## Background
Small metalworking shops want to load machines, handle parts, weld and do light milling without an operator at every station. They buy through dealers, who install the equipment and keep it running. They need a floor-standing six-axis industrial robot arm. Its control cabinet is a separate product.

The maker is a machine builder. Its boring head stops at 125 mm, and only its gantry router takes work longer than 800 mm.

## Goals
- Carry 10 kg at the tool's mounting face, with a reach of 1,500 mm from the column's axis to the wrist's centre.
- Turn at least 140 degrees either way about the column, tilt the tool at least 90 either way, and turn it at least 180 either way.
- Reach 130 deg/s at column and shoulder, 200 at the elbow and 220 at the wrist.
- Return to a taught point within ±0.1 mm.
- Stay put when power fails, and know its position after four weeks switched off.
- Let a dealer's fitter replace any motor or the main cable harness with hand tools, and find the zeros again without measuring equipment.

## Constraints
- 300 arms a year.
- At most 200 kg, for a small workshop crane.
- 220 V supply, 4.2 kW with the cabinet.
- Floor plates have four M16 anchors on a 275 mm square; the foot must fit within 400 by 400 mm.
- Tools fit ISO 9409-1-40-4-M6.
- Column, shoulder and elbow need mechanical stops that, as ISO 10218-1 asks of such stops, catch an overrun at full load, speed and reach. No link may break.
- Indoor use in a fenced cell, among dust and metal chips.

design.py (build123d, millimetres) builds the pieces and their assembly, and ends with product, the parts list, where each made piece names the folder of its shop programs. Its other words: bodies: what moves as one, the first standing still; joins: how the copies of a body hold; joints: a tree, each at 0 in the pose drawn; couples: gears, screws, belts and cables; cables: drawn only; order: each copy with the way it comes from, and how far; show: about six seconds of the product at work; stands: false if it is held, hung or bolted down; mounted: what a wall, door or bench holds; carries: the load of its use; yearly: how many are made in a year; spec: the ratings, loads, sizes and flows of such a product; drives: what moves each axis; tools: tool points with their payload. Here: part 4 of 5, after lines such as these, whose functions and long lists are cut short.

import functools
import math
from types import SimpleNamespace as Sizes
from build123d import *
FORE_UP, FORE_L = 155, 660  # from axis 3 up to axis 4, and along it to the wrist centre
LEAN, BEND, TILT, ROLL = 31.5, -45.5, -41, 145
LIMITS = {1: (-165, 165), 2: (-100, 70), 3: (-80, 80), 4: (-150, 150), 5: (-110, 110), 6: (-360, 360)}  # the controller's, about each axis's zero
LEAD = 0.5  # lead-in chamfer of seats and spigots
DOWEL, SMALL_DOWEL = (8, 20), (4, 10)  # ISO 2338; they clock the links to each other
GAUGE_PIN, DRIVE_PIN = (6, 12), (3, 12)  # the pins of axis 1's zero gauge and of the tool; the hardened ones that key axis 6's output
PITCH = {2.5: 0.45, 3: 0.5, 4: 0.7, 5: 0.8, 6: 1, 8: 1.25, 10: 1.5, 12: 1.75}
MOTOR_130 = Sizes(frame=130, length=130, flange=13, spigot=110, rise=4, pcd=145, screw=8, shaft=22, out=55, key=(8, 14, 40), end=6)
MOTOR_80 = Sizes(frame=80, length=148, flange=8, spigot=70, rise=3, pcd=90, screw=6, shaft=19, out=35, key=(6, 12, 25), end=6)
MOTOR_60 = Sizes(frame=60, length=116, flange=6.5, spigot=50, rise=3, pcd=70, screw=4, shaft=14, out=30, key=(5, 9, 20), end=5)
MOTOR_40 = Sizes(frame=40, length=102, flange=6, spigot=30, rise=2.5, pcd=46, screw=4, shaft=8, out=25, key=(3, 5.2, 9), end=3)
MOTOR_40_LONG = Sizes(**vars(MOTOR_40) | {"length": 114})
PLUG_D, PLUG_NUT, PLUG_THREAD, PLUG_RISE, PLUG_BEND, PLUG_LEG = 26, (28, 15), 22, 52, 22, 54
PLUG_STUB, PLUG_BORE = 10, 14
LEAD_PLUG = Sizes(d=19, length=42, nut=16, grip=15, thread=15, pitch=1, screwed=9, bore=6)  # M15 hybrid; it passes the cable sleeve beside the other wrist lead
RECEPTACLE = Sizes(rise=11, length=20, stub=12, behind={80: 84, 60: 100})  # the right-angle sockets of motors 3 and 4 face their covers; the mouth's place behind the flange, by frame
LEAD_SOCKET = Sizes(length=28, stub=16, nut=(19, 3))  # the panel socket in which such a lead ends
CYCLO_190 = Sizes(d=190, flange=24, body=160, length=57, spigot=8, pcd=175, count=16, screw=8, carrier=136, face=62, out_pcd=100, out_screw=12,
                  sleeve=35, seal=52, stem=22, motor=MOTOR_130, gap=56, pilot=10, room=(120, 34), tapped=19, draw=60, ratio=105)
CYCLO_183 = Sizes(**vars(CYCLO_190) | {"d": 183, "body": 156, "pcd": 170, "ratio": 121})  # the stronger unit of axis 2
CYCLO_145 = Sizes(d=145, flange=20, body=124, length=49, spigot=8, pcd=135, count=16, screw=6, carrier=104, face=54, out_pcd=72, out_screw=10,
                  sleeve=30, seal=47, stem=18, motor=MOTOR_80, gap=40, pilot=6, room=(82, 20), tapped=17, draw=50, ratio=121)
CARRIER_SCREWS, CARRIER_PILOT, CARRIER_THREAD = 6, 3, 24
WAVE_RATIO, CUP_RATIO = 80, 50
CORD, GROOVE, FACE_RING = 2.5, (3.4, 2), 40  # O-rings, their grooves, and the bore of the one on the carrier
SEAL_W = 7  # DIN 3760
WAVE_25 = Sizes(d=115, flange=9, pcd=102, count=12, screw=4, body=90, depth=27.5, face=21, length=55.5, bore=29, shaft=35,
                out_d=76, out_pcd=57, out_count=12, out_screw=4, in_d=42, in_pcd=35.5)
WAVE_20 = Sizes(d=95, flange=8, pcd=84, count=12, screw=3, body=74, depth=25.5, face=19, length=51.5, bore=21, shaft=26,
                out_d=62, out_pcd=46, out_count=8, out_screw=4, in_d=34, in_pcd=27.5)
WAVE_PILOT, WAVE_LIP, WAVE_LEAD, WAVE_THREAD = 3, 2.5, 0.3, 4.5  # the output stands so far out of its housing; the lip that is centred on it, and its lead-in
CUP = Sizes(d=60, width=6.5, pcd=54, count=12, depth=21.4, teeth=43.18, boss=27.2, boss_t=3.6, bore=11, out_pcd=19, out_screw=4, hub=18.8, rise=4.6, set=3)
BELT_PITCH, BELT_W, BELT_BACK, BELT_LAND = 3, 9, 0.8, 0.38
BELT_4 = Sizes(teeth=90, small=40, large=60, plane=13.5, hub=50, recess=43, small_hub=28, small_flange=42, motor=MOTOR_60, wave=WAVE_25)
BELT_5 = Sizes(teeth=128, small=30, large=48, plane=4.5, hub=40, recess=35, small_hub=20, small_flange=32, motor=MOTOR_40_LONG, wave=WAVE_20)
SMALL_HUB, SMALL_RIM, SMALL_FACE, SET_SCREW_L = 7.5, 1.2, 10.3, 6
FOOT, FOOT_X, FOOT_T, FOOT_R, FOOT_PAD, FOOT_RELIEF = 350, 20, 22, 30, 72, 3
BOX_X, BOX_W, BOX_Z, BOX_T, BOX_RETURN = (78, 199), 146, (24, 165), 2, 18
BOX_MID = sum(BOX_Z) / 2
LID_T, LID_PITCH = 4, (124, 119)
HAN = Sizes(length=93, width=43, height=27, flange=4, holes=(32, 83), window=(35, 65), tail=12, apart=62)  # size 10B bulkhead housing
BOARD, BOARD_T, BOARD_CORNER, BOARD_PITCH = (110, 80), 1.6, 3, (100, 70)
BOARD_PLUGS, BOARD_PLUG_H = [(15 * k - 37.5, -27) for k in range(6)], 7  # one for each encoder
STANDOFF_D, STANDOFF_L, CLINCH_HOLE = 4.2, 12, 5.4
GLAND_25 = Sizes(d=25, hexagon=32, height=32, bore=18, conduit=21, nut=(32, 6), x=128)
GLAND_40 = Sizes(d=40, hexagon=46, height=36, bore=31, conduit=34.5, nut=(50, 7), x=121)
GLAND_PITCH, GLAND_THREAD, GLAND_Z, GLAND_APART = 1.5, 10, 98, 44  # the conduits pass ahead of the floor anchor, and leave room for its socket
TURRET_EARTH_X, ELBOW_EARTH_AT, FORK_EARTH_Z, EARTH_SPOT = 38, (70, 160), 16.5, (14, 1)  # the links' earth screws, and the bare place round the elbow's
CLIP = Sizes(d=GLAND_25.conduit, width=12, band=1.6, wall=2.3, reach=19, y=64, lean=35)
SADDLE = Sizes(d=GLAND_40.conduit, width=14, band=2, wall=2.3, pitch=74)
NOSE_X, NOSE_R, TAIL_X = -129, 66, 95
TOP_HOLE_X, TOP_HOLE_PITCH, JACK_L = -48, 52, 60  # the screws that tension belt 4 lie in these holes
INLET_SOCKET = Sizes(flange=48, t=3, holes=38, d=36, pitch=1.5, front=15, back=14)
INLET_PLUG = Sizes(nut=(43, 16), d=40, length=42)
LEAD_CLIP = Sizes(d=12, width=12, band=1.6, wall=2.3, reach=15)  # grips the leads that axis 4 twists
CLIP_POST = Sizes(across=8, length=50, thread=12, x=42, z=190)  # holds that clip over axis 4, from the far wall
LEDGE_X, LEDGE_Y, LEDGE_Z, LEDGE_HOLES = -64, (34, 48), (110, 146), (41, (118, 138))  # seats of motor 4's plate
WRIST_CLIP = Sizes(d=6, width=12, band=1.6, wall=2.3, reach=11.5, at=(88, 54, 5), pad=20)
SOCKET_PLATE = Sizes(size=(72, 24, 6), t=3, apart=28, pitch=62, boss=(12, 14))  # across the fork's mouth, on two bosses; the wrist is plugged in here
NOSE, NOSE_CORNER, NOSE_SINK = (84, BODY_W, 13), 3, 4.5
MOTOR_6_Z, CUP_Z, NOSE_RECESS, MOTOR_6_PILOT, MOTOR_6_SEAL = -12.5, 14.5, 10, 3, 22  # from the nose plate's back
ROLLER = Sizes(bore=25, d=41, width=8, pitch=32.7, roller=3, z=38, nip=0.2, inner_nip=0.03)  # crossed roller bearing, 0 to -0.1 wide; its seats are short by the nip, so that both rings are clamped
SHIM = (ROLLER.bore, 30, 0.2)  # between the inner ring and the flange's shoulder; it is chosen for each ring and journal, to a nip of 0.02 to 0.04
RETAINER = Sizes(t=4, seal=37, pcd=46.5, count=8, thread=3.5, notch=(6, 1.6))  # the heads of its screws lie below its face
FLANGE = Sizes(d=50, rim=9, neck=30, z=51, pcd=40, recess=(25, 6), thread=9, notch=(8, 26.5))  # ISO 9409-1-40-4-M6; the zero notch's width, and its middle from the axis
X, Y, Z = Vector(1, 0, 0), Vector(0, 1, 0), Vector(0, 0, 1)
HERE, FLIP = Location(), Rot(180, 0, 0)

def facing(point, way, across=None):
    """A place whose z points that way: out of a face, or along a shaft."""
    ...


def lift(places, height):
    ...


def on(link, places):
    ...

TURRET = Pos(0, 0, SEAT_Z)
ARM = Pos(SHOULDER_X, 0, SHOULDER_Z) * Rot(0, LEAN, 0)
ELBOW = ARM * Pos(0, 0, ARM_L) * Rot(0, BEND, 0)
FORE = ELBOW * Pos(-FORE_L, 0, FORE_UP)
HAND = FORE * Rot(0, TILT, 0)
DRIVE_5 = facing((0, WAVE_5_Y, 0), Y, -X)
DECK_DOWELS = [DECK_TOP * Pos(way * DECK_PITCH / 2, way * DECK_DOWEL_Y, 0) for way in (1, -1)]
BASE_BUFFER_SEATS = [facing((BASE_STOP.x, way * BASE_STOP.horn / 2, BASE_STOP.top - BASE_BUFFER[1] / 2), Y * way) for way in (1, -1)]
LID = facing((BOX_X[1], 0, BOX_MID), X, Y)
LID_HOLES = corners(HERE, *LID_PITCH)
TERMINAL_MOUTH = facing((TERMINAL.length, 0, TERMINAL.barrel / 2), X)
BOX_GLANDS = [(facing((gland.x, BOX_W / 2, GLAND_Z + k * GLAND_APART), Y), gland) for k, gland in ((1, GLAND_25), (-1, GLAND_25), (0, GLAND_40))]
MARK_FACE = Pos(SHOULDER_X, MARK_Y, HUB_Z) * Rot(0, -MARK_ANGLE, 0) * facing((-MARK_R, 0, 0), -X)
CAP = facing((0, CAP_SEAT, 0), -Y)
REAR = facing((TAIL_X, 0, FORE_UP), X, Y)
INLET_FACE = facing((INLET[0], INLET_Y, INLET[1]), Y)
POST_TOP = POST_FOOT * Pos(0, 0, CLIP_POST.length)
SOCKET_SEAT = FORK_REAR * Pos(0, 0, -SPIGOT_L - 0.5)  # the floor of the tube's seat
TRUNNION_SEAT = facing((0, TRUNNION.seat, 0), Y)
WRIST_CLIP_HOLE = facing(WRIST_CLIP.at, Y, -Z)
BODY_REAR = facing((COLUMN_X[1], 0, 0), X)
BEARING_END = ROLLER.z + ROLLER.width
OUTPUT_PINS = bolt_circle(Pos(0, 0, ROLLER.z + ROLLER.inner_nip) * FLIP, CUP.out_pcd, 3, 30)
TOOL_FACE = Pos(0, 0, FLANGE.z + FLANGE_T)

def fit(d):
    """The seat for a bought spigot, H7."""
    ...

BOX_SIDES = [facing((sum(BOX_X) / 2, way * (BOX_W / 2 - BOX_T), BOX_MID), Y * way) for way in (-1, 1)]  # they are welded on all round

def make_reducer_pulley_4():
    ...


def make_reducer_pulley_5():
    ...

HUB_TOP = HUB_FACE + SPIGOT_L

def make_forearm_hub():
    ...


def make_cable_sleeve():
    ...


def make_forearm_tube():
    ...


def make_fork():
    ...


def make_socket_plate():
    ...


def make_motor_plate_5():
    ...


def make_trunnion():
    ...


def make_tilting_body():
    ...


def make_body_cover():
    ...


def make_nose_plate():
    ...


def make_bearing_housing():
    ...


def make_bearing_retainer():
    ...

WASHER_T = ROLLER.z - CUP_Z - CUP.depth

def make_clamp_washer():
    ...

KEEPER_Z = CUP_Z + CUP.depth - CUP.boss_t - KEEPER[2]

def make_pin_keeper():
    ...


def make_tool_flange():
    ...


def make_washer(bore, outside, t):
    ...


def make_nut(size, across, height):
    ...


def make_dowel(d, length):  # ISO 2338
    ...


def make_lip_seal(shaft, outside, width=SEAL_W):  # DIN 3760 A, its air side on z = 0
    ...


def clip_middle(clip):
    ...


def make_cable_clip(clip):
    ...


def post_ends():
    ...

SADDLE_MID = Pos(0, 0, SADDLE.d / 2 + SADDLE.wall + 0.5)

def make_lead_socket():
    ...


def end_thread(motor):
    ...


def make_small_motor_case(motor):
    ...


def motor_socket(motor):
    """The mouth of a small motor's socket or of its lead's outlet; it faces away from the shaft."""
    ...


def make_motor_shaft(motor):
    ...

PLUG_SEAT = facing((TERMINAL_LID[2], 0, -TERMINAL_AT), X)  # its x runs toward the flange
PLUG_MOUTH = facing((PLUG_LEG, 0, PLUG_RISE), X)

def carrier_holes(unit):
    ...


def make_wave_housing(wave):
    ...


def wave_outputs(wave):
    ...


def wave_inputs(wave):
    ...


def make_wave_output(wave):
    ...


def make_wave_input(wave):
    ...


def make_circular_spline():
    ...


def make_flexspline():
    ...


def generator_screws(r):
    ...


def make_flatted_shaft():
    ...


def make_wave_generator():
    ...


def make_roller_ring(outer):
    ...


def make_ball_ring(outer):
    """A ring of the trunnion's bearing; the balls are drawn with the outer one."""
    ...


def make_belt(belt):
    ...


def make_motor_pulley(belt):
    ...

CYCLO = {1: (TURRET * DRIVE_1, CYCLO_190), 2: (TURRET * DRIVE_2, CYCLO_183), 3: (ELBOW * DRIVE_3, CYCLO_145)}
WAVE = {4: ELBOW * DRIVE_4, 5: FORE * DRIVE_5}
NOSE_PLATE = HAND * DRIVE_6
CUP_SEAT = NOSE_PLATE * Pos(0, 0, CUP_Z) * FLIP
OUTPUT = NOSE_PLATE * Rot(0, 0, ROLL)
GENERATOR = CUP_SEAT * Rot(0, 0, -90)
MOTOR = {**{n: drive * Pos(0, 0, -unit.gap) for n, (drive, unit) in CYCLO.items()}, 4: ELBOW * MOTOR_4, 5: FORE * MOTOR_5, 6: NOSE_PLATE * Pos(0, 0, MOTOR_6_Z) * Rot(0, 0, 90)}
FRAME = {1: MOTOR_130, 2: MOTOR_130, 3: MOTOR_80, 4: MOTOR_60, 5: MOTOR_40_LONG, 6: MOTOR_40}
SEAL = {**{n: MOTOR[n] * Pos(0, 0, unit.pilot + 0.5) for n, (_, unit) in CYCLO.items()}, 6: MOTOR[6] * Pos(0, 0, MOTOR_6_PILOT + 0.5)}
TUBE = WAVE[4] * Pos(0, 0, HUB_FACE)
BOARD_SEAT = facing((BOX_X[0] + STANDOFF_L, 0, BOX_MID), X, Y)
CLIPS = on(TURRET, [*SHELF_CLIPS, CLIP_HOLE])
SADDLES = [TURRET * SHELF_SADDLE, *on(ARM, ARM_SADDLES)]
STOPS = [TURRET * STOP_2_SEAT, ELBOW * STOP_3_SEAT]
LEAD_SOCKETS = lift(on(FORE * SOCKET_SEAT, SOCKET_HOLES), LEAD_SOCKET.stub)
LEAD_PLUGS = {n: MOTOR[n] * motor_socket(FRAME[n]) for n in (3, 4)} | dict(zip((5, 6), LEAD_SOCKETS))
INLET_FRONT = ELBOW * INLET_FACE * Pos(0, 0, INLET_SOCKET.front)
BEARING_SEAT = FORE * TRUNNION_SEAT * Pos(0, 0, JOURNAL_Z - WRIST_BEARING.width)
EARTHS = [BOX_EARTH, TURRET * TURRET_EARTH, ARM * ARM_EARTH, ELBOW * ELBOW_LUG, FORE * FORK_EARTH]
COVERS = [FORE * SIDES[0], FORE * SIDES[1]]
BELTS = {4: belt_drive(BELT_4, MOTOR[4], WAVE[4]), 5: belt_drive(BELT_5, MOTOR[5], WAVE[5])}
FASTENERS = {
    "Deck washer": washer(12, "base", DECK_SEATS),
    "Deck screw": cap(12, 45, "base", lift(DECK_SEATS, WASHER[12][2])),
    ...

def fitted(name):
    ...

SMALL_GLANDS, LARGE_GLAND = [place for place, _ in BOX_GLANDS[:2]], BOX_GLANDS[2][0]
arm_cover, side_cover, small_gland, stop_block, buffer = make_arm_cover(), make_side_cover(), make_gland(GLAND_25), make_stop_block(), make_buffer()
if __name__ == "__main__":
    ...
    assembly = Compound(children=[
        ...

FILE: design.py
        BELTS[4].small * make_motor_pulley(BELT_4),  # Motor pulley 4-1
        BELTS[4].loop * make_belt(BELT_4),  # Belt 4-1
        BELTS[4].large * make_reducer_pulley_4(),  # Reducer pulley 4-1
        BELTS[4].input * make_wave_input(WAVE_25),  # Reducer 4 input-1
        WAVE[4] * make_wave_housing(WAVE_25),  # Reducer 4 housing-1
        WAVE[4] * make_wave_output(WAVE_25),  # Reducer 4 output-1
        WAVE[4] * make_forearm_hub(),  # Forearm hub-1
        WAVE[4] * Pos(0, 0, HUB_TOP) * make_cable_sleeve(),  # Cable sleeve-1
        TUBE * make_forearm_tube(),  # Forearm tube-1
        FORE * make_fork(),  # Fork-1
        FORE * SOCKET_SEAT * make_socket_plate(),  # Socket plate-1
        *[place * make_lead_socket() for place in LEAD_SOCKETS],  # Lead socket
        *[place * make_nut(LEAD_PLUG.thread, *LEAD_SOCKET.nut) for place in lift(LEAD_SOCKETS, SOCKET_PLATE.t - LEAD_SOCKET.stub)],  # Socket nut
        *[cover * side_cover for cover in COVERS],  # Side cover
        MOTOR[5] * make_motor_plate_5(),  # Motor plate 5-1
        MOTOR[5] * make_small_motor_case(MOTOR_40_LONG),  # Motor 5 case-1
        BELTS[5].shaft * make_motor_shaft(MOTOR_40_LONG),  # Motor 5 shaft-1
        BELTS[5].small * make_motor_pulley(BELT_5),  # Motor pulley 5-1
        BELTS[5].loop * make_belt(BELT_5),  # Belt 5-1
        BELTS[5].large * make_reducer_pulley_5(),  # Reducer pulley 5-1
        BELTS[5].input * make_wave_input(WAVE_20),  # Reducer 5 input-1
        WAVE[5] * make_wave_housing(WAVE_20),  # Reducer 5 housing-1
        HAND * DRIVE_5 * make_wave_output(WAVE_20),  # Reducer 5 output-1
        FORE * TRUNNION_SEAT * make_trunnion(),  # Trunnion-1
        FORE * WRIST_CLIP_HOLE * make_cable_clip(WRIST_CLIP),  # Wrist clip-1
        BEARING_SEAT * make_ball_ring(False),  # Trunnion bearing inner ring-1
        BEARING_SEAT * make_ball_ring(True),  # Trunnion bearing outer ring-1
        HAND * make_tilting_body(),  # Tilting body-1
        HAND * BODY_REAR * make_body_cover(),  # Body cover-1
        NOSE_PLATE * make_nose_plate(),  # Nose plate-1
        MOTOR[6] * make_small_motor_case(MOTOR_40),  # Motor 6 case-1
        MOTOR[6] * make_flatted_shaft(),  # Motor 6 shaft-1
        SEAL[6] * make_lip_seal(MOTOR_40.shaft, MOTOR_6_SEAL),  # Lip seal 6-1
        CUP_SEAT * make_circular_spline(),  # Circular spline-1
        OUTPUT * Pos(0, 0, CUP_Z) * FLIP * make_flexspline(),  # Flexspline-1
        GENERATOR * make_wave_generator(),  # Wave generator-1
        NOSE_PLATE * make_bearing_housing(),  # Bearing housing-1
        NOSE_PLATE * Pos(0, 0, ROLLER.z) * make_roller_ring(True),  # Flange bearing outer ring-1
        NOSE_PLATE * Pos(0, 0, ROLLER.z) * make_roller_ring(False),  # Flange bearing inner ring-1
        NOSE_PLATE * Pos(0, 0, BEARING_END) * make_bearing_retainer(),  # Bearing retainer-1
        NOSE_PLATE * Pos(0, 0, BEARING_END + RETAINER.t) * FLIP * make_lip_seal(FLANGE.neck, RETAINER.seal, RETAINER.t),  # Flange seal-1
        OUTPUT * Pos(0, 0, ROLLER.z - WASHER_T) * make_clamp_washer(),  # Clamp washer-1
        OUTPUT * Pos(0, 0, KEEPER_Z) * make_pin_keeper(),  # Pin keeper-1
        OUTPUT * make_tool_flange(),  # Tool flange-1
        OUTPUT * Pos(0, 0, BEARING_END) * make_washer(*SHIM),  # Flange shim-1
        *[place * make_dowel(*DRIVE_PIN) for place in lift(on(OUTPUT, OUTPUT_PINS), -DRIVE_PIN[1] / 2 - LEAD)],  # Drive pin
        *fitted("Deck washer"),  # Deck washer
        *fitted("Deck screw"),  # Deck screw
        *fitted("Carrier screw 1"),  # Carrier screw 1
        *fitted("Base stop screw"),  # Base stop screw
        *fitted("Drain plug"),  # Drain plug
        *fitted("Box screw"),  # Box screw
        *fitted("Box earth screw"),  # Box earth screw
        *fitted("Board screw"),  # Board screw
        *fitted("Connector screw"),  # Connector screw
        *fitted("Connector plate screw"),  # Connector plate screw
        *fitted("Case screw 1"),  # Case screw 1
        *fitted("Case screw 2"),  # Case screw 2
        *fitted("Motor screw 1"),  # Motor screw 1
        *fitted("Motor screw 2"),  # Motor screw 2
        *fitted("Stop lug screw"),  # Stop lug screw
        *fitted("Zero block screw"),  # Zero block screw
        *fitted("Zero mark screw"),  # Zero mark screw
        *fitted("Bracket screw"),  # Bracket screw
        *fitted("Clip screw"),  # Clip screw
        *fitted("Harness bracket screw"),  # Harness bracket screw
        *fitted("Turret saddle screw"),  # Turret saddle screw
        *fitted("Stop screw 2"),  # Stop screw 2
        *fitted("Turret earth screw"),  # Turret earth screw
        *fitted("Turret grease plug"),  # Turret grease plug
        *fitted("Draw ring 1"),  # Draw ring 1
        *fitted("Draw screw 1"),  # Draw screw 1
        *fitted("Draw ring 2"),  # Draw ring 2
        *fitted("Draw screw 2"),  # Draw screw 2

        *fitted("Draw ring 3"),  # Draw ring 3
        *fitted("Draw screw 3"),  # Draw screw 3
        *fitted("Carrier washer 2"),  # Carrier washer 2
        *fitted("Carrier screw 2"),  # Carrier screw 2
        *fitted("Carrier washer 3"),  # Carrier washer 3
        *fitted("Carrier screw 3"),  # Carrier screw 3
        *fitted("Vent ring"),  # Vent ring
        *fitted("Vent screw"),  # Vent screw
        *fitted("Arm earth screw"),  # Arm earth screw
        *fitted("Arm cover screw"),  # Arm cover screw
        *fitted("Arm saddle screw"),  # Arm saddle screw
        *fitted("Case screw 3"),  # Case screw 3
        *fitted("Motor screw 3"),  # Motor screw 3
        *fitted("Motor cap screw"),  # Motor cap screw
        *fitted("Elbow grease ring"),  # Elbow grease ring
        *fitted("Elbow grease plug"),  # Elbow grease plug
        *fitted("Elbow earth screw"),  # Elbow earth screw
        *fitted("Stop screw 3"),  # Stop screw 3
        *fitted("Inlet screw"),  # Inlet screw
        *fitted("Lead clip screw"),  # Lead clip screw
        *fitted("Clip post screw"),  # Clip post screw
        *fitted("Tension screw"),  # Tension screw
        *fitted("Belt port plug"),  # Belt port plug
        *fitted("Case screw 4"),  # Case screw 4
        *fitted("Motor screw 4"),  # Motor screw 4
        *fitted("Plate washer 4"),  # Plate washer 4
        *fitted("Plate screw 4"),  # Plate screw 4
        *fitted("Rear cover screw"),  # Rear cover screw
        *fitted("Set screw 4"),  # Set screw 4
        *fitted("Pulley screw 4"),  # Pulley screw 4
        *fitted("Hub screw"),  # Hub screw
        *fitted("Sleeve screw"),  # Sleeve screw
        *fitted("Tube rear screw"),  # Tube rear screw
        *fitted("Tube front screw"),  # Tube front screw
        *fitted("Case screw 5"),  # Case screw 5
        *fitted("Trunnion screw"),  # Trunnion screw
        *fitted("Motor screw 5"),  # Motor screw 5
        *fitted("Plate washer 5"),  # Plate washer 5
        *fitted("Plate screw 5"),  # Plate screw 5
        *fitted("Wrist clip screw"),  # Wrist clip screw
        *fitted("Socket plate screw"),  # Socket plate screw
        *fitted("Fork earth screw"),  # Fork earth screw
        *fitted("Side cover screw"),  # Side cover screw
        *fitted("Set screw 5"),  # Set screw 5
        *fitted("Pulley screw 5"),  # Pulley screw 5
        *fitted("Output screw 5"),  # Output screw 5
        *fitted("Body cover screw"),  # Body cover screw
        *fitted("Nose screw"),  # Nose screw
        *fitted("Motor screw 6"),  # Motor screw 6
        *fitted("Housing screw"),  # Housing screw
        *fitted("Spline screw"),  # Spline screw
        *fitted("Retainer screw"),  # Retainer screw
        *fitted("Nose grease plug"),  # Nose grease plug
        *fitted("Set screw 6"),  # Set screw 6
        *fitted("Output screw 6"),  # Output screw 6
    ])


def xyz(place):
    return [round(v, 3) for v in place.position]


def way(place, local=Z):
    """Where a direction of this place points."""
    return [round(v, 6) for v in (place * Pos(local)).position - place.position]


def copies(name, count):
    return [f"{name}-{k + 1}" for k in range(count)]


def made(name, material, finish, **more):
    return {name: {"folder": name.lower().replace(" ", "_"), "material": material, "finish": finish, **more}}


def bought(name, what, material, finish, grams, threads=(), **more):
    return {name: {"bought": what, "material": material, "finish": finish, "grams": grams, **({"threads": list(threads)} if threads else {}), **more}}


def thread(place, d, depth, pitch=None, male=False):
    return {"male": male, "d": d, "pitch": pitch or PITCH[d], "from": xyz(place), "to": xyz(place * Pos(0, 0, -depth))}


def servo(name, motor, rating, case_grams, shaft_grams, keyed=True):
    if motor is MOTOR_130:
        sockets, outlet = [thread(PLUG_SEAT, PLUG_THREAD, PLUG_STUB + 3, 1.5)], "terminal box"
    elif motor.frame in RECEPTACLE.behind:
        sockets, outlet = [thread(motor_socket(motor), LEAD_PLUG.thread, RECEPTACLE.stub, LEAD_PLUG.pitch, True)], "right-angle receptacle"
    else:
        sockets, outlet = [], "flying lead"
    what = f"AC servo motor, {motor.frame} frame, 200 V, {rating}, {'keyed shaft' if keyed else 'shaft with two flats'}, with 24 V brake, 17-bit multi-turn absolute encoder and {outlet}"
    return (bought(f"{name} case", what, "aluminium", DARK, case_grams, sockets) |
            bought(f"{name} shaft", what, "steel", "steel", shaft_grams, [thread(Pos(0, 0, motor.out), motor.end, end_thread(motor))] if keyed else ()))


def cycloidal(name, gear, unit, torque, grams):
    what = f"cycloidal reducer {unit.d}, {unit.ratio} to 1, {torque} N m, with main bearings and input gear"
    return (bought(f"{name} case", what, "steel", ORANGE, grams[0]) | bought(gear, what, "steel", "ground steel", grams[2]) |
            bought(f"{name} carrier", what, "steel", "ground steel", grams[1], [thread(hole, unit.out_screw, CARRIER_THREAD) for hole in carrier_holes(unit)]))


def strain_wave(name, wave, size, torque, grams):
    what = f"strain wave reducer with hollow shaft and output spigot {wave.out_d} h7 x {WAVE_PILOT}, size {size}, {WAVE_RATIO} to 1, {torque} N m, bore {wave.bore}"
    return (bought(f"{name} housing", what, "steel", "blackened steel", grams[0]) |
            bought(f"{name} output", what, "steel", "ground steel", grams[1], [thread(hole, wave.out_screw, 1.5 * wave.out_screw) for hole in wave_outputs(wave)]) |
            bought(f"{name} input", what, "steel", "ground steel", grams[2], [thread(hole, 3, WAVE_THREAD) for hole in wave_inputs(wave)]))


def belt_parts(n, belt, grams):
    hub = facing((0, belt.small_hub / 2, SMALL_HUB / 2), Y)
    return (bought(f"Belt {n}", f"timing belt round-tooth 3 mm, {BELT_W} wide, endless, {belt.teeth * BELT_PITCH} long, {belt.teeth} teeth", "rubber", RUBBER, belt.teeth / 16, flexible=True) |
            bought(f"Motor pulley {n}", f"timing pulley HTD 3M, {belt.small} teeth, {BELT_W} mm belt, bore {belt.motor.shaft} with keyway", "aluminium 6061", "aluminium", grams,
                   [thread(hub, 4, (belt.small_hub - belt.motor.shaft) / 2)]))


def gland_parts(name, gland, cable, grams):
    return (bought(name, f"conduit gland M{gland.d} x 1.5 for corrugated conduit of {gland.conduit} mm, with strain relief {cable}", "PA6", GREY_PLASTIC, grams, [thread(HERE, gland.d, GLAND_THREAD, GLAND_PITCH, True)]) |
            bought(f"{name} nut", f"gland locknut M{gland.d} x 1.5, nylon", "PA6", GREY_PLASTIC, grams / 5, [thread(FLIP, gland.d, gland.nut[1], GLAND_PITCH)]))


def lip_seal(name, shaft, outside, grams, width=SEAL_W):
    return bought(name, f"rotary shaft seal {shaft} x {outside} x {width}, type A, nbr", "rubber", RUBBER, grams)


def o_ring(name, bore, cord=CORD):
    return {name: {"bought": f"ORING {bore}x{cord}", "material": "rubber NBR"}}


ORANGE, BLACK, GREY, DARK = "#ff4f14 paint", "#1c1c1c paint", "#66666a paint", "#454344 paint"
RUBBER, GREY_PLASTIC, EARTH_GREEN = "black rubber", "#707074 plastic", "#8fb320 plastic"
IRON, CAST, ALLOY, STEEL = "cast iron", "aluminium A356", "aluminium 6061-T6", "steel C45"
DUCTILE = "ductile iron"  # EN-GJS-500-7; the turret takes the blows of the stops of axes 1 and 2
CUP_SET = f"strain wave reducer, cup component set 17, {CUP_RATIO} to 1, 16 N m, its boss drilled for six M{CUP.out_screw} and reamed {fit(DRIVE_PIN[0]):g} for three pins"
INLET_CONTACTS = "keyed, 8 contacts of 16 A and 48 of 7.5 A"
LEAD_CONTACTS = "keyed, with cord grip, 4 contacts of 14 A at 630 V and 8 of 2 A"
BALL_BEARING, ROLLER_BEARING = "deep groove ball bearing 6810-2RS, 50 x 65 x 7", "crossed roller bearing 25 x 41 x 8, split outer ring, 3.83 kN"

# Bought units are drawn by their outside and mounting; windings, teeth, cycloid discs and contacts are left out, and flexspline and wave generator are round, not oval
# The screws of the reducers and the stops are class 12.9, those on moving links are set with threadlocker, the grease plugs with thread sealant, and covers and flanges with liquid gasket
PIECES = {
    **made("Pedestal", IRON, BLACK), **made("Top plate", IRON, GREY), **made("Connector box", "mild steel S235", GREY), **made("Connector plate", "mild steel S235", GREY),
    **made("Battery board", "FR4", "green plastic"), **made("Turret", DUCTILE, ORANGE), **made("Zero block", STEEL, "blackened steel"), **made("Zero mark", "aluminium 5052-H32", ORANGE),
    **made("Cable bracket", "structural steel S355", "#8a8a8c paint"), **made("Lower arm", CAST, ORANGE), **made("Arm cover", "aluminium 5052-H32", ORANGE),
    **made("Elbow housing", CAST, ORANGE), **made("Motor cap", CAST, ORANGE), **made("Rear cover", CAST, ORANGE),
    **made("Motor plate 4", ALLOY, "aluminium"), **made("Reducer pulley 4", ALLOY, "aluminium"), **made("Forearm hub", ALLOY, ORANGE),
    **made("Cable sleeve", ALLOY, "aluminium"), **made("Forearm tube", ALLOY, ORANGE), **made("Fork", CAST, ORANGE), **made("Side cover", CAST, ORANGE),
    **made("Motor plate 5", ALLOY, "aluminium"), **made("Reducer pulley 5", ALLOY, "aluminium"), **made("Trunnion", STEEL, "blackened steel"),
    **made("Tilting body", ALLOY, ORANGE), **made("Body cover", ALLOY, ORANGE), **made("Nose plate", ALLOY, ORANGE), **made("Bearing housing", STEEL, "#5c5c5e paint"),
    **made("Bearing retainer", STEEL, "#5c5c5e paint"), **made("Clamp washer", STEEL, "blackened steel"), **made("Tool flange", STEEL, "blackened steel"),
    **made("Box side", "mild steel S235", GREY), **made("Gland side", "mild steel S235", GREY), **made("Harness bracket", "mild steel S235", "#8a8a8c paint"),
    **made("Base stop", "structural steel S355", GREY), **made("Stop block", STEEL, "blackened steel"), **made("Buffer", "TPU", RUBBER), **made("Base buffer", "TPU", RUBBER),
    **made("Stop lug", STEEL, "zinc steel"), **made("Socket plate", "aluminium 5052-H32", "aluminium"), **made("Pin keeper", "spring steel", "blackened steel"),
    **servo("Large motor", MOTOR_130, "1.5 kW, 7.2 N m", 5400, 1700),
    **servo("Motor 3", MOTOR_80, "750 W, 2.4 N m", 2300, 700), **servo("Motor 4", MOTOR_60, "200 W, 0.64 N m", 1050, 300),
    **servo("Motor 5", MOTOR_40_LONG, "150 W, 0.48 N m", 620, 160), **servo("Motor 6", MOTOR_40, "100 W, 0.32 N m", 520, 130, keyed=False),
    **bought("Motor plug", "right-angle hybrid motor plug, keyed, with cord grip, 30 A", "zinc", DARK, 120, [thread(HERE, PLUG_THREAD, PLUG_STUB, 1.5, True)]),
    **bought("Lead plug", f"round hybrid motor plug M{LEAD_PLUG.thread} with coupling nut, {LEAD_CONTACTS}", "zinc", DARK, 30, [thread(HERE, LEAD_PLUG.thread, LEAD_PLUG.screwed, LEAD_PLUG.pitch)]),
    **bought("Lead socket", f"round hybrid panel socket M{LEAD_PLUG.thread}, {LEAD_CONTACTS}", "zinc", DARK, 28, [thread(HERE, LEAD_PLUG.thread, LEAD_SOCKET.stub, LEAD_PLUG.pitch, True)]),
    **bought("Socket nut", f"connector locknut M{LEAD_PLUG.thread} x {LEAD_PLUG.pitch}", "brass", "nickel", 3, [thread(FLIP, LEAD_PLUG.thread, LEAD_SOCKET.nut[1], LEAD_PLUG.pitch)]),
    **bought("Inlet socket", f"circular flanged socket, {INLET_CONTACTS}", "aluminium", "#77777a paint", 70,
             [thread(Pos(0, 0, INLET_SOCKET.front), INLET_SOCKET.d, INLET_SOCKET.front - INLET_SOCKET.t, INLET_SOCKET.pitch, True)]),
    **bought("Inlet plug", f"circular plug with coupling nut, cord grip and conduit shell, {INLET_CONTACTS}", "aluminium", "#77777a paint", 110,
             [thread(HERE, INLET_SOCKET.d, INLET_SOCKET.front - INLET_SOCKET.t - 2, INLET_SOCKET.pitch)]),
    **cycloidal("Large reducer", "Large input gear", CYCLO_190, 412, (3300, 5800, 400)), **cycloidal("Reducer 2", "Input gear 2", CYCLO_183, 600, (2700, 5800, 400)),
    **cycloidal("Reducer 3", "Input gear 3", CYCLO_145, 167, (1750, 2750, 200)),
    **strain_wave("Reducer 4", WAVE_25, 25, 63, (1428, 420, 200)), **strain_wave("Reducer 5", WAVE_20, 20, 34, (900, 270, 130)),
    **bought("Circular spline", CUP_SET, "steel", "ground steel", 75), **bought("Flexspline", CUP_SET, "steel", "ground steel", 30),
    **bought("Wave generator", CUP_SET, "steel", "ground steel", 45, [thread(hole, CUP.set, (CUP.hub - MOTOR_40.shaft) / 2) for hole in generator_screws(CUP.hub / 2)]),
    **bought("Trunnion bearing outer ring", BALL_BEARING, "bearing steel", "ground steel", 30), **bought("Trunnion bearing inner ring", BALL_BEARING, "bearing steel", "ground steel", 21),
    **bought("Flange bearing outer ring", ROLLER_BEARING, "bearing steel", "ground steel", 29), **bought("Flange bearing inner ring", ROLLER_BEARING, "bearing steel", "ground steel", 21),
    **belt_parts(4, BELT_4, 42), **belt_parts(5, BELT_5, 24),
    **lip_seal("Large lip seal", CYCLO_190.sleeve, CYCLO_190.seal, 18), **lip_seal("Lip seal 3", CYCLO_145.sleeve, CYCLO_145.seal, 16), **lip_seal("Lip seal 6", MOTOR_40.shaft, MOTOR_6_SEAL, 5),
    **o_ring("Large spigot O-ring", CYCLO_190.body - 2 * GROOVE[1]), **o_ring("Spigot O-ring 3", CYCLO_145.body - 2 * GROOVE[1]), **o_ring("Carrier O-ring", FACE_RING),
    **o_ring("Spigot O-ring 2", CYCLO_183.body - 2 * GROOVE[1]), **lip_seal("Flange seal", FLANGE.neck, RETAINER.seal, 3, RETAINER.t),
    **bought("Main axes connector", "heavy-duty connector, size 10B bulkhead housing with two levers, modular insert with 6 contacts of 40 A and 17 of 10 A, earth on its frame", "aluminium", "#77777a paint", 190),
    **bought("Upper axes connector", "heavy-duty connector, size 10B bulkhead housing with two levers, modular insert with 20 contacts of 16 A and 25 of 4 A, earth on its frame", "aluminium", "#77777a paint", 190),
    **gland_parts("Small gland", GLAND_25, "for one cable of 14 mm", 30), **gland_parts("Large gland", GLAND_40, "for four cables of 9 to 11 mm and three wires", 70),
    **bought("Cable clip", f"cushioned harness clamp {CLIP.d} mm, M5", "steel", "zinc steel", 12), **bought("Wrist clip", f"cushioned harness clamp {WRIST_CLIP.d} mm, M5", "steel", "zinc steel", 5),
    **bought("Lead clip", f"cushioned harness clamp {LEAD_CLIP.d} mm, M5", "steel", "zinc steel", 8),
    **bought("Clip post", f"hexagon spacer M5 x {CLIP_POST.length}, tapped at both ends, steel", "steel", "zinc steel", 18, [thread(end, 5, CLIP_POST.thread) for end in post_ends()]),
    **bought("Saddle", f"cushioned two-hole saddle clamp {SADDLE.d} mm, M5", "steel", "zinc steel", 30),
    **bought("Earth terminal", "tinned copper cable lug for M5, 4 mm2, with insulation grip", "copper", "tin", 2),
    **{name: {"bought": f"ISO2338 {d}x{length}"} for name, (d, length) in (("Dowel", DOWEL), ("Tube dowel", SMALL_DOWEL), ("Block dowel", GAUGE_PIN))},
    **bought("Drive pin", "hardened dowel pin {} m6 x {}, steel, ISO 8734".format(*DRIVE_PIN), "hardened steel, 60 HRC", "ground steel", 0.67),
    **bought("Flange shim", "precision bearing shim {} x {} x {}, sold in steps of 0.02".format(*SHIM), "steel", "ground steel", 0.34),
    "Clinch nut": {"bought": "CLINCH M4"}, "Standoff": {"bought": f"STANDOFF M3x{STANDOFF_L}"}, "Nut": {"bought": "ISO4032 M5"},
    **{name: {"bought": fastener.code, "finish": "blackened steel", **getattr(fastener, "more", {})} for name, fastener in FASTENERS.items()},
}
PIECES["Tension screw"]["threads"] = [thread(HERE, 6, JACK_L, PITCH[6], True)]

BODIES = {
    "base": ["Pedestal-1"],
    "turret": ["Turret-1", "Stop lug-1", "Zero block-1", "Block dowel-1", "Zero mark-1", "Cable bracket-1", "Harness bracket-1", *copies("Cable clip", 3), "Saddle-1", "Earth terminal-2",
               "Stop block-1", "Buffer-1", "Buffer-2", "Large reducer case-1", "Large spigot O-ring-1", "Reducer 2 case-1", "Spigot O-ring 2-1",
               *copies("Large lip seal", 2), *copies("Large motor case", 2), *copies("Motor plug", 2)],
    "rotor 1": ["Large motor shaft-1", "Large input gear-1"],
    "rotor 2": ["Large motor shaft-2", "Input gear 2-1"],
    "arm": ["Lower arm-1", *copies("Arm cover", 2), "Reducer 2 carrier-1", "Reducer 3 carrier-1", "Carrier O-ring-2", "Carrier O-ring-3", "Dowel-4", "Dowel-5", "Earth terminal-3",
            "Saddle-2", "Saddle-3"],
    "elbow": ["Elbow housing-1", "Motor cap-1", "Rear cover-1", "Inlet socket-1", "Inlet plug-1", "Reducer 3 case-1", "Spigot O-ring 3-1", "Lip seal 3-1", "Motor 3 case-1",
              "Stop block-2", "Buffer-3", "Buffer-4", "Lead plug-1", "Lead plug-2", "Clip post-1", "Lead clip-1", "Earth terminal-4", "Nut-2", "Motor plate 4-1", "Motor 4 case-1", "Belt 4-1", "Reducer 4 housing-1"],
    "rotor 3": ["Motor 3 shaft-1", "Input gear 3-1"],
    "rotor 4": ["Motor 4 shaft-1", "Motor pulley 4-1"],
    "input 4": ["Reducer 4 input-1", "Reducer pulley 4-1"],
    "forearm": ["Forearm tube-1", "Reducer 4 output-1", "Forearm hub-1", "Cable sleeve-1", "Fork-1", *copies("Side cover", 2), "Motor plate 5-1", "Motor 5 case-1", "Belt 5-1",
                "Socket plate-1", *copies("Lead socket", 2), *copies("Socket nut", 2), "Lead plug-3", "Lead plug-4",
                *copies("Tube dowel", 2), "Wrist clip-1", "Earth terminal-5", "Reducer 5 housing-1", "Trunnion-1", "Trunnion bearing inner ring-1"],
    "rotor 5": ["Motor 5 shaft-1", "Motor pulley 5-1"],
    "input 5": ["Reducer 5 input-1", "Reducer pulley 5-1"],
    "hand": ["Tilting body-1", "Reducer 5 output-1", "Trunnion bearing outer ring-1", "Body cover-1", "Nose plate-1", "Lip seal 6-1", "Motor 6 case-1", "Circular spline-1",
             "Bearing housing-1", "Flange bearing outer ring-1", "Bearing retainer-1", "Flange seal-1"],
    "rotor 6": ["Motor 6 shaft-1", "Wave generator-1"],
    "flange": ["Tool flange-1", "Flexspline-1", "Clamp washer-1", "Pin keeper-1", "Flange shim-1", *copies("Drive pin", 3), "Flange bearing inner ring-1"],
}
for name, fastener in FASTENERS.items():
    BODIES[fastener.body] += copies(name, len(fastener.places))


def hinge(name, fixed, moves, place, limits=None, drawn=0):
    return {"name": name, "type": "hinge", "on": fixed, "moves": moves, "at": xyz(place), "axis": way(place), **({"range": [v - drawn for v in limits]} if limits else {})}


def drive(n, motor, copy, rated, peak, speed):
    return {"joint": f"axis {n}", "by": [f"{motor} case-{copy}", f"{motor} shaft-{copy}"], "rated": rated, "peak": peak, "speed": speed, "brake": True}


def reducer(follows, n, ratio, *between):
    return {"follows": follows, "drive": f"axis {n}", "ratio": ratio, "between": list(between), "unit": True}


def put(names, place=HERE, travel=0, local=Z):
    """A step of the assembly: the pieces come in along a direction of that place."""
    return {"put": names.split(", "), **({"from": way(place, local), "travel": travel} if travel else {})}


def thread_in(name, place, *moves):
    """A step for a piece with no straight way in: its moves, from its place outward."""
    return {"put": [name], "path": [way(place, Vector(move)) for move in moves]}


def beside_tube(name):
    """Steps for the screws of a tube's flange, which are brought in from the side."""
    screws = FASTENERS[name]
    return [thread_in(copy, place, (0, 0, screws.travel), (40, 0, 0)) for copy, place in zip(copies(name, len(screws.places)), screws.places)]


def fasten(*names):
    """Steps that set these fasteners, each along its own axis."""
    steps = {}
    for name in names:
        for copy, place in zip(copies(name, len(FASTENERS[name].places)), FASTENERS[name].places):
            along = way(place)
            steps.setdefault((name, *(round(v, 3) for v in along)), {"put": [], "from": along, "travel": FASTENERS[name].travel})["put"].append(copy)
    return list(steps.values())


def group(name, *steps):
    return {"group": name, "steps": list(steps)}


def wound(name):
    return {"put": [name], "in_place": "wound"}


def cycloidal_steps(n, name, ring, seal):
    """A cycloidal reducer with its dowel and O-rings goes onto its housing, and the lip seal in from the motor's side."""
    place = CYCLO[n][0]
    return [group(f"reducer {n}", put(f"{name.format('case')}, {name.format('carrier')}"), put(f"Dowel-{len(DECK_DOWELS) + n}", place, 15), wound(ring), put(f"Carrier O-ring-{n}", place, 10)),
            put(f"@reducer {n}", place, 30), *fasten(f"Case screw {n}"), put(seal, place, 30, -Z)]


def motor_steps(n, name, gear, travel):
    """The input gear is keyed and screwed to its motor, and both go in together."""
    return [group(f"motor {n}", put(f"{name.format('case')}, {name.format('shaft')}"), put(gear, MOTOR[n], 60), *fasten(f"Draw ring {n}", f"Draw screw {n}")),
            put(f"@motor {n}", MOTOR[n], travel, -Z), *fasten(f"Motor screw {n}")]


def belt_motor_group(n, name):
    return group(f"motor {n}", put(f"Motor plate {n}-1"), put(f"{name.format('case')}, {name.format('shaft')}", MOTOR[n], 40, -Z), *fasten(f"Motor screw {n}"),
                 put(f"Motor pulley {n}-1", MOTOR[n], 30), *fasten(f"Set screw {n}"))


def wave_group(n):
    return group(f"reducer {n}", put(f"Reducer {n} housing-1, Reducer {n} output-1, Reducer {n} input-1"), put(f"Reducer pulley {n}-1", WAVE[n], 15, -Z), *fasten(f"Pulley screw {n}"))


def stop_steps(k, n):
    """The buffers are glued to their block, which goes into its pocket."""
    place = STOPS[k - 1]
    return [group(f"stop {n}", put(f"Stop block-{k}"), put(f"Buffer-{2 * k - 1}", place, 10, X), put(f"Buffer-{2 * k}", place, 10, -X)), put(f"@stop {n}", place, 20), *fasten(f"Stop screw {n}")]


def plug_in(n):
    return put(f"Lead plug-{n - 2}", LEAD_PLUGS[n], LEAD_PLUG.screwed + 3)


MOTOR_4_LIFT = 37  # motor 4 goes in high through the rear opening, and is lowered onto its seats
# Belt 4 is hung on its motor's pulley through the nose before reducer 4 goes in; the two tension screws then press the plate down, and a gauge in the port reads the span.
# To change it, the wrist is drawn off the tube and unplugged, its leads are drawn back through the sleeve, and the reducer is taken off; belt 5 comes off behind its side cover.
# Motor 3 is plugged in with its cap off, motor 4 through the rear opening, and the wrist in the open, while it is held a hand's breadth from the tube.
# The screws of motor plates 4 and 5, whose washers are captive, are left loose until their belts are tensioned; leads are laid in and reducers greased before the covers close
ORDER = [
    put("Pedestal-1"), put("Dowel-1, Dowel-2", HERE, 15),
    group("box", put("Connector box-1"), put("Box side-1", BOX_SIDES[0], 20), put("Gland side-1", BOX_SIDES[1], 20), put(", ".join(copies("Standoff", 4)), LID, 15, -Z),
          *[thread_in(copy, LID, (0, 0, -5), (0, -hole.position.Y / 2, 0), (0, 0, 30)) for copy, hole in zip(copies("Clinch nut", 4), LID_HOLES)],
          put("Small gland-1, Small gland-2, Large gland-1", HERE, 15, Y),
          *[thread_in(copy, HERE, (0, -40, 0), (0, 0, BOX_MID - place.position.Z), (100, 0, 0)) for copy, place in zip(copies("Small gland nut", 2), SMALL_GLANDS)],
          thread_in("Large gland nut-1", HERE, (0, -40, 0), (100, 0, 0))),
    put("@box", LID, 60), *fasten("Box screw"), put("Battery board-1", LID, 130), *fasten("Board screw"),
    *fasten("Box earth screw"), thread_in("Earth terminal-1", HERE, (0, -12, 0), (40, 0, 0)), thread_in("Nut-1", HERE, (0, -12, 0), (40, 0, 0)),
    group("connectors", put("Connector plate-1"), put("Main axes connector-1, Upper axes connector-1", LID, 20), *fasten("Connector screw")),
    put("@connectors", LID, 30), *fasten("Connector plate screw"),
    group("turret", put("Turret-1"), *cycloidal_steps(1, "Large reducer {}-1", "Large spigot O-ring-1", "Large lip seal-1"),
          put("Block dowel-1", TURRET, 20, -Z), put("Zero block-1, Stop lug-1", TURRET, 30, -Z), *fasten("Zero block screw", "Stop lug screw"),
          group("plate", put("Top plate-1"), put("Base stop-1", HERE, 25), *[put(copy, place, 10) for copy, place in zip(copies("Base buffer", 2), BASE_BUFFER_SEATS)],
                *fasten("Base stop screw", "Drain plug")),
          put("@plate", HERE, 60, -Z), *fasten("Carrier screw 1")),
    put("@turret", HERE, 40), *fasten("Deck washer", "Deck screw"),
    *motor_steps(1, "Large motor {}-1", "Large input gear-1", 120), put("Motor plug-1", MOTOR[1] * PLUG_SEAT, 20),
    *cycloidal_steps(2, "Reducer 2 {}-1", "Spigot O-ring 2-1", "Large lip seal-2"),
    *motor_steps(2, "Large motor {}-2", "Input gear 2-1", 120), put("Motor plug-2", MOTOR[2] * PLUG_SEAT, 20),
    put("Zero mark-1", TURRET * MARK_FACE, 10), *fasten("Zero mark screw", "Turret grease plug"),
    put("Cable bracket-1", CLIPS[2], 60), put("Cable clip-3", CLIPS[2], 20), *fasten("Bracket screw"), fasten("Clip screw")[1],
    group("bracket", put("Harness bracket-1"), put("Cable clip-1, Cable clip-2", CLIPS[0], 20), fasten("Clip screw")[0]),
    put("@bracket", HERE, 20, Y), put("Earth terminal-2", HERE, 20, Y), *fasten("Harness bracket screw", "Turret earth screw"),
    put("Saddle-1", HERE, 20, Y), *fasten("Turret saddle screw"), *stop_steps(1, 2),
    put("Lower arm-1", ARM, 80, Y), *fasten("Carrier washer 2", "Carrier screw 2"),
    group("elbow", put("Elbow housing-1"), *cycloidal_steps(3, "Reducer 3 {}-1", "Spigot O-ring 3-1", "Lip seal 3-1"),
          *motor_steps(3, "Motor 3 {}-1", "Input gear 3-1", 160), *fasten("Elbow grease ring", "Elbow grease plug"), *stop_steps(2, 3),
          put("Inlet socket-1", INLET_FRONT, 20), *fasten("Inlet screw"), plug_in(3),
          belt_motor_group(4, "Motor 4 {}-1"), thread_in("@motor 4", ELBOW, (0, 0, MOTOR_4_LIFT), (2 * TAIL_X, 0, 0)), wound("Belt 4-1"),
          wave_group(4), put("@reducer 4", WAVE[4], 70), *fasten("Case screw 4", "Tension screw", "Plate washer 4", "Plate screw 4", "Belt port plug"),
          *fasten("Elbow earth screw"), *[thread_in(copy, ELBOW, (0, -15, 0), (TAIL_X, 0, 0)) for copy in ("Earth terminal-4", "Nut-2")],
          plug_in(4), group("post", put("Clip post-1"), put("Lead clip-1", ELBOW * POST_TOP, 10), *fasten("Lead clip screw")),
          thread_in("@post", ELBOW, (0, -15, 0), (TAIL_X, 0, 0)), *fasten("Clip post screw"),
          put("Forearm hub-1", WAVE[4], 30), *fasten("Hub screw"), put("Tube dowel-1", WAVE[4], 15), put("Cable sleeve-1", WAVE[4], 100), *fasten("Sleeve screw")),
    put("@elbow", ARM, 80, -Y), *fasten("Carrier washer 3", "Carrier screw 3", "Vent ring", "Vent screw"),
    put("Earth terminal-3", ARM, 10, Y), *fasten("Arm earth screw"),
    group("wrist", put("Fork-1"),
          group("body", put("Tilting body-1"), put("Body cover-1", HAND * BODY_REAR, 15), *fasten("Body cover screw")), put("@body", FORE, 150, -X),
          wave_group(5), put("@reducer 5", FORE, 60, -Y), *fasten("Case screw 5", "Output screw 5"),
          put("Trunnion bearing outer ring-1, Trunnion bearing inner ring-1", FORE, 45, Y), put("Trunnion-1", FORE, 45, Y), *fasten("Trunnion screw"),
          belt_motor_group(5, "Motor 5 {}-1"), put("@motor 5", FORE, 130, -Y), *fasten("Plate washer 5", "Plate screw 5"), wound("Belt 5-1"),
          group("motor 6", put("Nose plate-1"), put("Lip seal 6-1", NOSE_PLATE, 20, -Z), put("Motor 6 case-1, Motor 6 shaft-1", NOSE_PLATE, 35, -Z), *fasten("Motor screw 6"),
                put("Wave generator-1", NOSE_PLATE, 20), *[step | {"travel": NOSE[0] / 2} for step in fasten("Set screw 6")], *fasten("Nose grease plug")),
          put("@motor 6", NOSE_PLATE, 130), *fasten("Nose screw"),
          group("output 6", put("Bearing housing-1"), put("Flange bearing outer ring-1, Flange bearing inner ring-1", NOSE_PLATE, 15),
                group("retainer", put("Bearing retainer-1"), put("Flange seal-1", NOSE_PLATE, 10)), put("@retainer", NOSE_PLATE, 10), *fasten("Retainer screw"),
                group("flange", put("Tool flange-1"), put(", ".join(copies("Drive pin", 3)), NOSE_PLATE, 15, -Z), put("Flange shim-1", NOSE_PLATE, 20, -Z)), put("@flange", NOSE_PLATE, 25),
                put("Clamp washer-1", NOSE_PLATE, 35, -Z), put("Flexspline-1", NOSE_PLATE, 35, -Z), put("Pin keeper-1", NOSE_PLATE, 35, -Z),
                *fasten("Output screw 6"), put("Circular spline-1", NOSE_PLATE, 15, -Z), *fasten("Spline screw")),
          put("@output 6", NOSE_PLATE, 25), *fasten("Housing screw"),
          group("sockets", put("Socket plate-1"), put("Lead socket-1, Lead socket-2", FORE, 20, -X), put("Socket nut-1, Socket nut-2", FORE, 20, X)),
          put("@sockets", FORE, 40, X), *fasten("Socket plate screw"), put("Tube dowel-2", FORE, 15, X), plug_in(5), plug_in(6)),
    put("Forearm tube-1", FORE, 15, -X), *beside_tube("Tube rear screw"), put("@wrist", FORE, 60, -X), *beside_tube("Tube front screw"),
    put("Wrist clip-1, Earth terminal-5", FORE, 20, Y), *fasten("Wrist clip screw", "Fork earth screw"),
    put("Side cover-1", COVERS[0], 40), put("Side cover-2", COVERS[1], 40), *fasten("Side cover screw"),
    put("Motor cap-1", ELBOW * CAP, 100), *fasten("Motor cap screw"), put("Rear cover-1", ELBOW * REAR, 20), *fasten("Rear cover screw"),
    put("Arm cover-1, Arm cover-2", ARM, 20, Y), *fasten("Arm cover screw"),
    put("Inlet plug-1", INLET_FRONT, 20), put("Saddle-2, Saddle-3", ARM, 20, Y), *fasten("Arm saddle screw"),
]


def stations(body, link, *points):
    """Points of a cable's way on one link, each as (x, y, z, heading)."""
    return [(body, (link * Pos(x, y, z)).position, Vector(way(link, Vector(heading).normalized()))) for x, y, z, heading in points]


def ends_at(body, socket, depth=0):
    return stations(body, socket, (0, 0, 0, -Z), *([(0, 0, -depth, -Z)] if depth else []))


def lane(route, a, b):
    """One lead of the bundle, a and b off its middle, laid without twist."""
    across, before, out = Z, route[0][2], []
    for body, point, heading in route:
        across -= (before + heading) * (across.dot(heading) / (1 + before.dot(heading)))
        out.append((body, point + across * a + heading.cross(across) * b, heading))
        before = heading
    return out


def cable(d, route, finish=RUBBER):
    return {"d": d, "finish": finish, "through": [[body, [round(v, 2) for v in point], [round(v, 4) for v in heading]] for body, point, heading in route]}


def from_gland(k):
    """From a gland's inner mouth to where its conduit begins, and straight on past the floor anchor."""
    place, gland = BOX_GLANDS[k]
    return stations("base", place, *[(0, 0, z, Z) for z in (-GLAND_THREAD, gland.height / 2, (FOOT - BOX_W) / 2)])


def through(body, middle, heading):
    return [(body, middle.position + heading * along, heading) for along in (-8, 8)]


def service_loop(y, z):
    """From a connector's back, round by the box's near wall: it lets the connector plate be laid aside."""
    start = [(171, 11, z, -Y), (171, -38, z, -Y)] if y > 0 else [(169, -48, z, (-0.35, -0.95, 0))]
    return stations("base", HERE, (CONTACTS_X, y, z, -X), *start, (147, -62, z, -X), (123, -38, z, Y))


def from_inlet(a, b):
    return stations("elbow", ELBOW * INLET_FACE, (a, b, -INLET_SOCKET.back, -Z))


def tube_coil():
    """The slack of the wrist leads in the tube: it takes axis 4's twist, and lets the wrist be drawn 100 off the tube."""
    (start, end), points = COIL.x, []
    for k in range(1, 4 * COIL.turns):
        s = k / (4 * COIL.turns)
        out = Y.rotate(Axis.X, 90 * k)
        r, spread = COIL.r * math.sin(math.pi * s), math.pi * COIL.r * math.cos(math.pi * s)
        points.append((*(X * (start + s * (end - start)) + out * r), X * (end - start) + out * spread + X.cross(out) * 2 * math.pi * COIL.turns * r))
    return stations("forearm", FORE, (start + COIL.lead, 0, 0, -X), *points, (end - COIL.lead, 0, 0, -X))


def to_plug(n, body):
    return ends_at(body, LEAD_PLUGS[n] * Pos(0, 0, LEAD_PLUG.length - LEAD_PLUG.screwed), LEAD_PLUG.length / 3)


def motor_lead(n, body, *route):
    """The lead of a wrist motor, from its socket."""
    start = stations("forearm", LEAD_PLUGS[n], *[(0, 0, -LEAD_SOCKET.stub - share * LEAD_SOCKET.length, -Z) for share in (0.5, 1)])
    return cable(LEAD_D, [*start, *route, *ends_at(body, MOTOR[n] * motor_socket(FRAME[n]))])


def earth_wire(route, body, terminal):
    return cable(WIRE_D, route + ends_at(body, terminal * TERMINAL_MOUTH), EARTH_GREEN)


# The harness. Its jacketed cables are torsion-rated hybrids: 4 x 1.5 mm2 for motors 1 and 2, 4 x 0.75 for motor 3, 4 x 0.5 for the others, each with its pairs.
CABLE_D = {1: 14, 2: 14, 3: 11, 4: 9, 5: 9, 6: 9}
MAIN_D, LEAD_D = 8, 6  # inside box, elbow and forearm the cores run unjacketed in braided sleeves; their FEP insulation makes a phase 1.5 across and the screened encoder bundle 3
WIRE_D, PAIR_D = 4.2, 2.5  # earth wires of 4 mm2, and battery pairs
WRIST_LANES, COIL = [(3, 0.1), (-3, 0.1), (0, -4)], Sizes(x=(480, 315), r=26, turns=2, lead=10)  # the leads of motors 5 and 6 and the fork's earth wire, laced together
TRUNK_LANES, WIRE_LANES = [(7.5, 0), (0.5, -8.6), (0.5, 8.6), (-6, 0)], [(-8.5, -7.5), (-8.5, 7.5), (8.3, 8.3)]  # in the large conduit's bore of 29
CONTACTS_X = BOX_X[1] + LID_T - HAN.tail
WRIST_MID = (WRIST_CLIP_HOLE * clip_middle(WRIST_CLIP)).position
WRIST_LOOP = [(45, 62, -16, (-1, 0, -0.45)), (0, 62, -31, -X), (-31, 64, 0, Z), (0, 72, 31, X), (33, 77, 4, (-0.1, 0.1, -1)), (19, 72, -12, (-0.8, -0.55, -0.15)), (5, 57, -5, (-0.45, -0.75, 0.5))]  # one turn round axis 5
TO_WRIST = (from_inlet(-5, -5) + stations("elbow", ELBOW, (11, 42, 175, X), (52, 42, 175, X), (72, 22, 175, -Y)) +
            through("elbow", ELBOW * POST_TOP * clip_middle(LEAD_CLIP), Vector(way(ELBOW, -X))) + stations("elbow", ELBOW, (LEDGE_X + 2, 0, FORE_UP, -X)) + tube_coil())
RUN_1 = (from_gland(0) + stations("base", HERE, (116, 370, 142, Y), (215, 510, 142, X)) +
         stations("turret", HERE, (325, 400, 145, -Y), (235, 262, 175, (-0.85, -0.4, 0.4))) + through("turret", CLIPS[0] * clip_middle(CLIP), Z))
RUN_2 = (from_gland(1) + stations("base", HERE, (110, 360, 35, (0, 1, -0.1)), (210, 495, 22, X)) +
         stations("turret", HERE, (312, 390, 58, (-0.1, -1, 0.35)), (195, 256, 148, (-0.75, -0.3, 0.55))) + through("turret", CLIPS[1] * clip_middle(CLIP), Z) +
         stations("turret", HERE, (111, 160, 380, (0.05, -1, 0.1))) + through("turret", CLIPS[2] * clip_middle(CLIP), Vector(way(CLIPS[2], Y))))
ALONG_ARM = Vector(way(ARM))
TO_TURRET = (from_gland(2) + stations("base", HERE, (200, 420, 85, (0.6, 0.8, 0)), (425, 545, 130, (0.85, 0, 0.55))) +
             stations("turret", HERE, (475, 420, 280, (-0.45, -0.75, 0.45)), (260, 284, 330, (-1, -0.2, 0))) + through("turret", SADDLES[0] * SADDLE_MID, -X))
TO_ARM = (TO_TURRET + stations("turret", HERE, (-142, 249, 381, (-0.7, -0.2, 0.7))) + stations("arm", ARM, (-15, 205, 39, (-0.1, -0.15, 1))) +
          through("arm", SADDLES[1] * SADDLE_MID, ALONG_ARM))
TRUNK = (TO_ARM + through("arm", SADDLES[2] * SADDLE_MID, ALONG_ARM) + stations("arm", ARM, (-8, 232, 575, (-0.18, 0.42, 0.9))) +
         stations("elbow", ELBOW, (-9, 260, 90, (0.15, -0.35, 0.9))) +
         ends_at("elbow", INLET_FRONT * Pos(0, 0, INLET_SOCKET.t + 2 - INLET_SOCKET.front + INLET_PLUG.length), INLET_PLUG.length - INLET_PLUG.nut[1]))

JACKETED = [RUN_1 + stations("turret", HERE, (152, 165, 378, (0.05, -1, 0)), (158, 60, 378, (0.05, -1, 0))) + ends_at("turret", MOTOR[1] * PLUG_SEAT * PLUG_MOUTH, 30),
            RUN_2 + stations("turret", HERE, (72, 75, 490, (-1, 0.15, 0.35)), (-35, 76, 545, (-0.65, 0, 0.76)), (-116, 76, 662, (-0.8, -0.05, 0.6))) + ends_at("turret", MOTOR[2] * PLUG_SEAT * PLUG_MOUTH, 30),
            *[lane(TRUNK, *place) for place in TRUNK_LANES]]
CONTACTS = [(-HAN.apart / 2, BOX_MID + 28), (-HAN.apart / 2, BOX_MID - 28), *[(HAN.apart / 2, BOX_MID + z) for z in (14, 7, 0, -7)]]
TRUNK_WIRES = [service_loop(HAN.apart / 2, BOX_MID + z) + lane(route, *place) for z, route, place in zip((-13, -18, 20), (TO_TURRET, TO_ARM, TRUNK), WIRE_LANES)]
CABLES = [
    *[cable(d, route) for d, route in zip(CABLE_D.values(), JACKETED)],
    *[cable(MAIN_D if y < 0 else LEAD_D, service_loop(y, z) + route[:1]) for (y, z), route in zip(CONTACTS, JACKETED)],
    cable(LEAD_D, from_inlet(-5, 9) + stations("elbow", ELBOW, (25, 25, 146, (1, -0.15, -0.1)), (64, 17, 116, (0, -0.1, -1)), (64, 13, 72, (0, -0.1, -1)), (54, -7, 47, (-0.6, -0.75, -0.3)),
                                               (38, -48, 42, -Y), (38, -96, 42, -Y), (19, -115.5, 46.5, (-1, 0, 0.24))) + to_plug(3, "elbow")),
    cable(LEAD_D, from_inlet(7, 7) + stations("elbow", ELBOW, (26, 40, 158, (1, 0, -0.12)), (76, 38, 152, (1, 0, -0.1)), (96, 19, 144, (0, -1, -0.4))) + to_plug(4, "elbow")),
    *[cable(LEAD_D, lane(TO_WRIST, *place) + to_plug(n, "forearm")) for n, place in zip((5, 6), WRIST_LANES)],
    *[cable(PAIR_D, stations("base", BOARD_SEAT, (x, y, BOARD_T + BOARD_PLUG_H, Z)) + route[:1]) for (x, y), route in zip(BOARD_PLUGS, JACKETED)],
    earth_wire(service_loop(-HAN.apart / 2, BOX_MID - 22) + stations("base", HERE, (150, 40, BOX_MID - 24, (0.75, 0.65, 0))), "base", EARTHS[0]),
    earth_wire(TRUNK_WIRES[0] + stations("turret", HERE, (14, 268, 365, Z), (22, 225, 412, (0.1, -1, 0.15)), (37, 125, 450, (0.1, -1, 0))), "turret", EARTHS[1]),
    earth_wire(TRUNK_WIRES[1], "arm", EARTHS[2]),
    cable(WIRE_D, TRUNK_WIRES[2], EARTH_GREEN),
    earth_wire(from_inlet(11, -2) + stations("elbow", ELBOW, (22, 50, 167, (1, 0.15, -0.25))), "elbow", EARTHS[3]),
    earth_wire(lane(TO_WRIST, *WRIST_LANES[2]) + stations("forearm", FORE, (245, 22, 12, -X), (198, 24, FORK_EARTH_Z, (-1, 0.15, 0)), (140, 57, FORK_EARTH_Z, -X)), "forearm", EARTHS[4]),
    *[cable(gland.conduit, route[1:]) for (_, gland), route in zip(BOX_GLANDS, (RUN_1, RUN_2, TRUNK))],
    motor_lead(5, "forearm"),
    motor_lead(6, "hand", *stations("forearm", FORE, (168, 28, 5, (-0.2, 1, -0.35)), (140, WRIST_MID.Y - 2, WRIST_MID.Z / 2, (-1, 0.1, -0.1))),
               *through("forearm", FORE * Pos(WRIST_MID), Vector(way(FORE, -X))), *stations("forearm", FORE, *WRIST_LOOP), *stations("hand", HAND, (1.5, 42.5, 0, -Y))),
]
DOWEL_HOSTS = ["Pedestal-1", "Pedestal-1", "Large reducer carrier-1", "Reducer 2 carrier-1", "Reducer 3 carrier-1", "Forearm hub-1", "Fork-1", "Turret-1", *3 * ["Tool flange-1"]]

product = {
    "name": "Six-axis industrial robot arm, 10 kg, 1500 mm",
    "yearly": 300,
    "pieces": PIECES,
    "bodies": BODIES,
    # Dowels (m6 in H7), clinch parts and lip seals are drawn at the size of their holes, without the oversize that they are sold with
    # The trunnion bearing's inner ring slides on, and is set with retaining compound where the tilting body puts it
    # The flange bearing's inner ring is clamped, and set with retaining compound as well.
    "joins": [*[[copy, "Connector box-1", "press"] for copy in copies("Clinch nut", 4) + copies("Standoff", 4)],
              *[[copy, host, "press"] for copy, host in zip(copies("Dowel", 5) + copies("Tube dowel", 2) + ["Block dowel-1"] + copies("Drive pin", 3), DOWEL_HOSTS)],
              *[[copy, "Connector box-1", "weld"] for copy in ("Box side-1", "Gland side-1")], ["Flange seal-1", "Bearing retainer-1", "press"],
              *[[copy, f"Stop block-{k // 2 + 1}", "glue"] for k, copy in enumerate(copies("Buffer", 4))], *[[copy, "Base stop-1", "glue"] for copy in copies("Base buffer", 2)],
              *[[copy, "Turret-1", "press"] for copy in copies("Large lip seal", 2)], ["Lip seal 3-1", "Elbow housing-1", "press"], ["Lip seal 6-1", "Nose plate-1", "press"],
              ["Trunnion bearing outer ring-1", "Tilting body-1", "press"], ["Trunnion bearing inner ring-1", "Trunnion-1", "glue"],
              ["Flange bearing inner ring-1", "Tool flange-1", "glue"]],
    # The ranges are the controller's limits about each axis's zero, less the angle as drawn. Just past them axes 1, 2 and 3 meet their buffers.
    "joints": [
        hinge("axis 1", "base", "turret", TURRET, LIMITS[1]),
        hinge("axis 2", "turret", "arm", CYCLO[2][0], LIMITS[2], LEAN),
        hinge("axis 3", "arm", "elbow", CYCLO[3][0], LIMITS[3], BEND),
        hinge("axis 4", "elbow", "forearm", WAVE[4], LIMITS[4]),
        hinge("axis 5", "forearm", "hand", FORE * facing((0, 0, 0), Y), LIMITS[5], TILT),
        hinge("axis 6", "hand", "flange", NOSE_PLATE * Pos(0, 0, ROLLER.z), LIMITS[6], ROLL),
        *[hinge(f"motor {n}", link, f"rotor {n}", MOTOR[n]) for n, link in enumerate(("turret", "turret", "elbow", "elbow", "forearm", "hand"), 1)],
        hinge("wave 4", "elbow", "input 4", WAVE[4]), hinge("wave 5", "forearm", "input 5", WAVE[5]),
    ],
    "couples": [
        reducer("motor 1", 1, CYCLO_190.ratio, "Large input gear-1", "Large reducer carrier-1"),
        reducer("motor 2", 2, CYCLO_183.ratio, "Input gear 2-1", "Reducer 2 carrier-1"),
        reducer("motor 3", 3, -CYCLO_145.ratio, "Input gear 3-1", "Reducer 3 carrier-1"),
        reducer("wave 4", 4, -WAVE_RATIO, "Reducer 4 input-1", "Reducer 4 output-1"),
        reducer("wave 5", 5, -WAVE_RATIO, "Reducer 5 input-1", "Reducer 5 output-1"),
        reducer("motor 6", 6, -CUP_RATIO, "Wave generator-1", "Flexspline-1"),
        *[{"follows": f"motor {n}", "drive": f"wave {n}", "between": [f"Motor pulley {n}-1", f"Reducer pulley {n}-1"], "belt": f"Belt {n}-1"} for n in BELTS],
    ],
    # Torques are the motor's, times ratio and efficiency, or the reducer's rating where that is less, to which the amplifier is set; at these top speeds the motors run above their rated speed.
    "drives": [drive(1, "Large motor", 1, 412, 1029, 163), drive(2, "Large motor", 2, 600, 1500, 149), drive(3, "Motor 3", 1, 167, 412, 223),
               drive(4, "Motor 4", 1, 54, 137, 250), drive(5, "Motor 5", 1, 34, 74, 270), drive(6, "Motor 6", 1, 11, 33, 398)],
    "tools": [{"on": "Tool flange-1", "at": xyz(NOSE_PLATE * TOOL_FACE), "payload_kg": 10}],
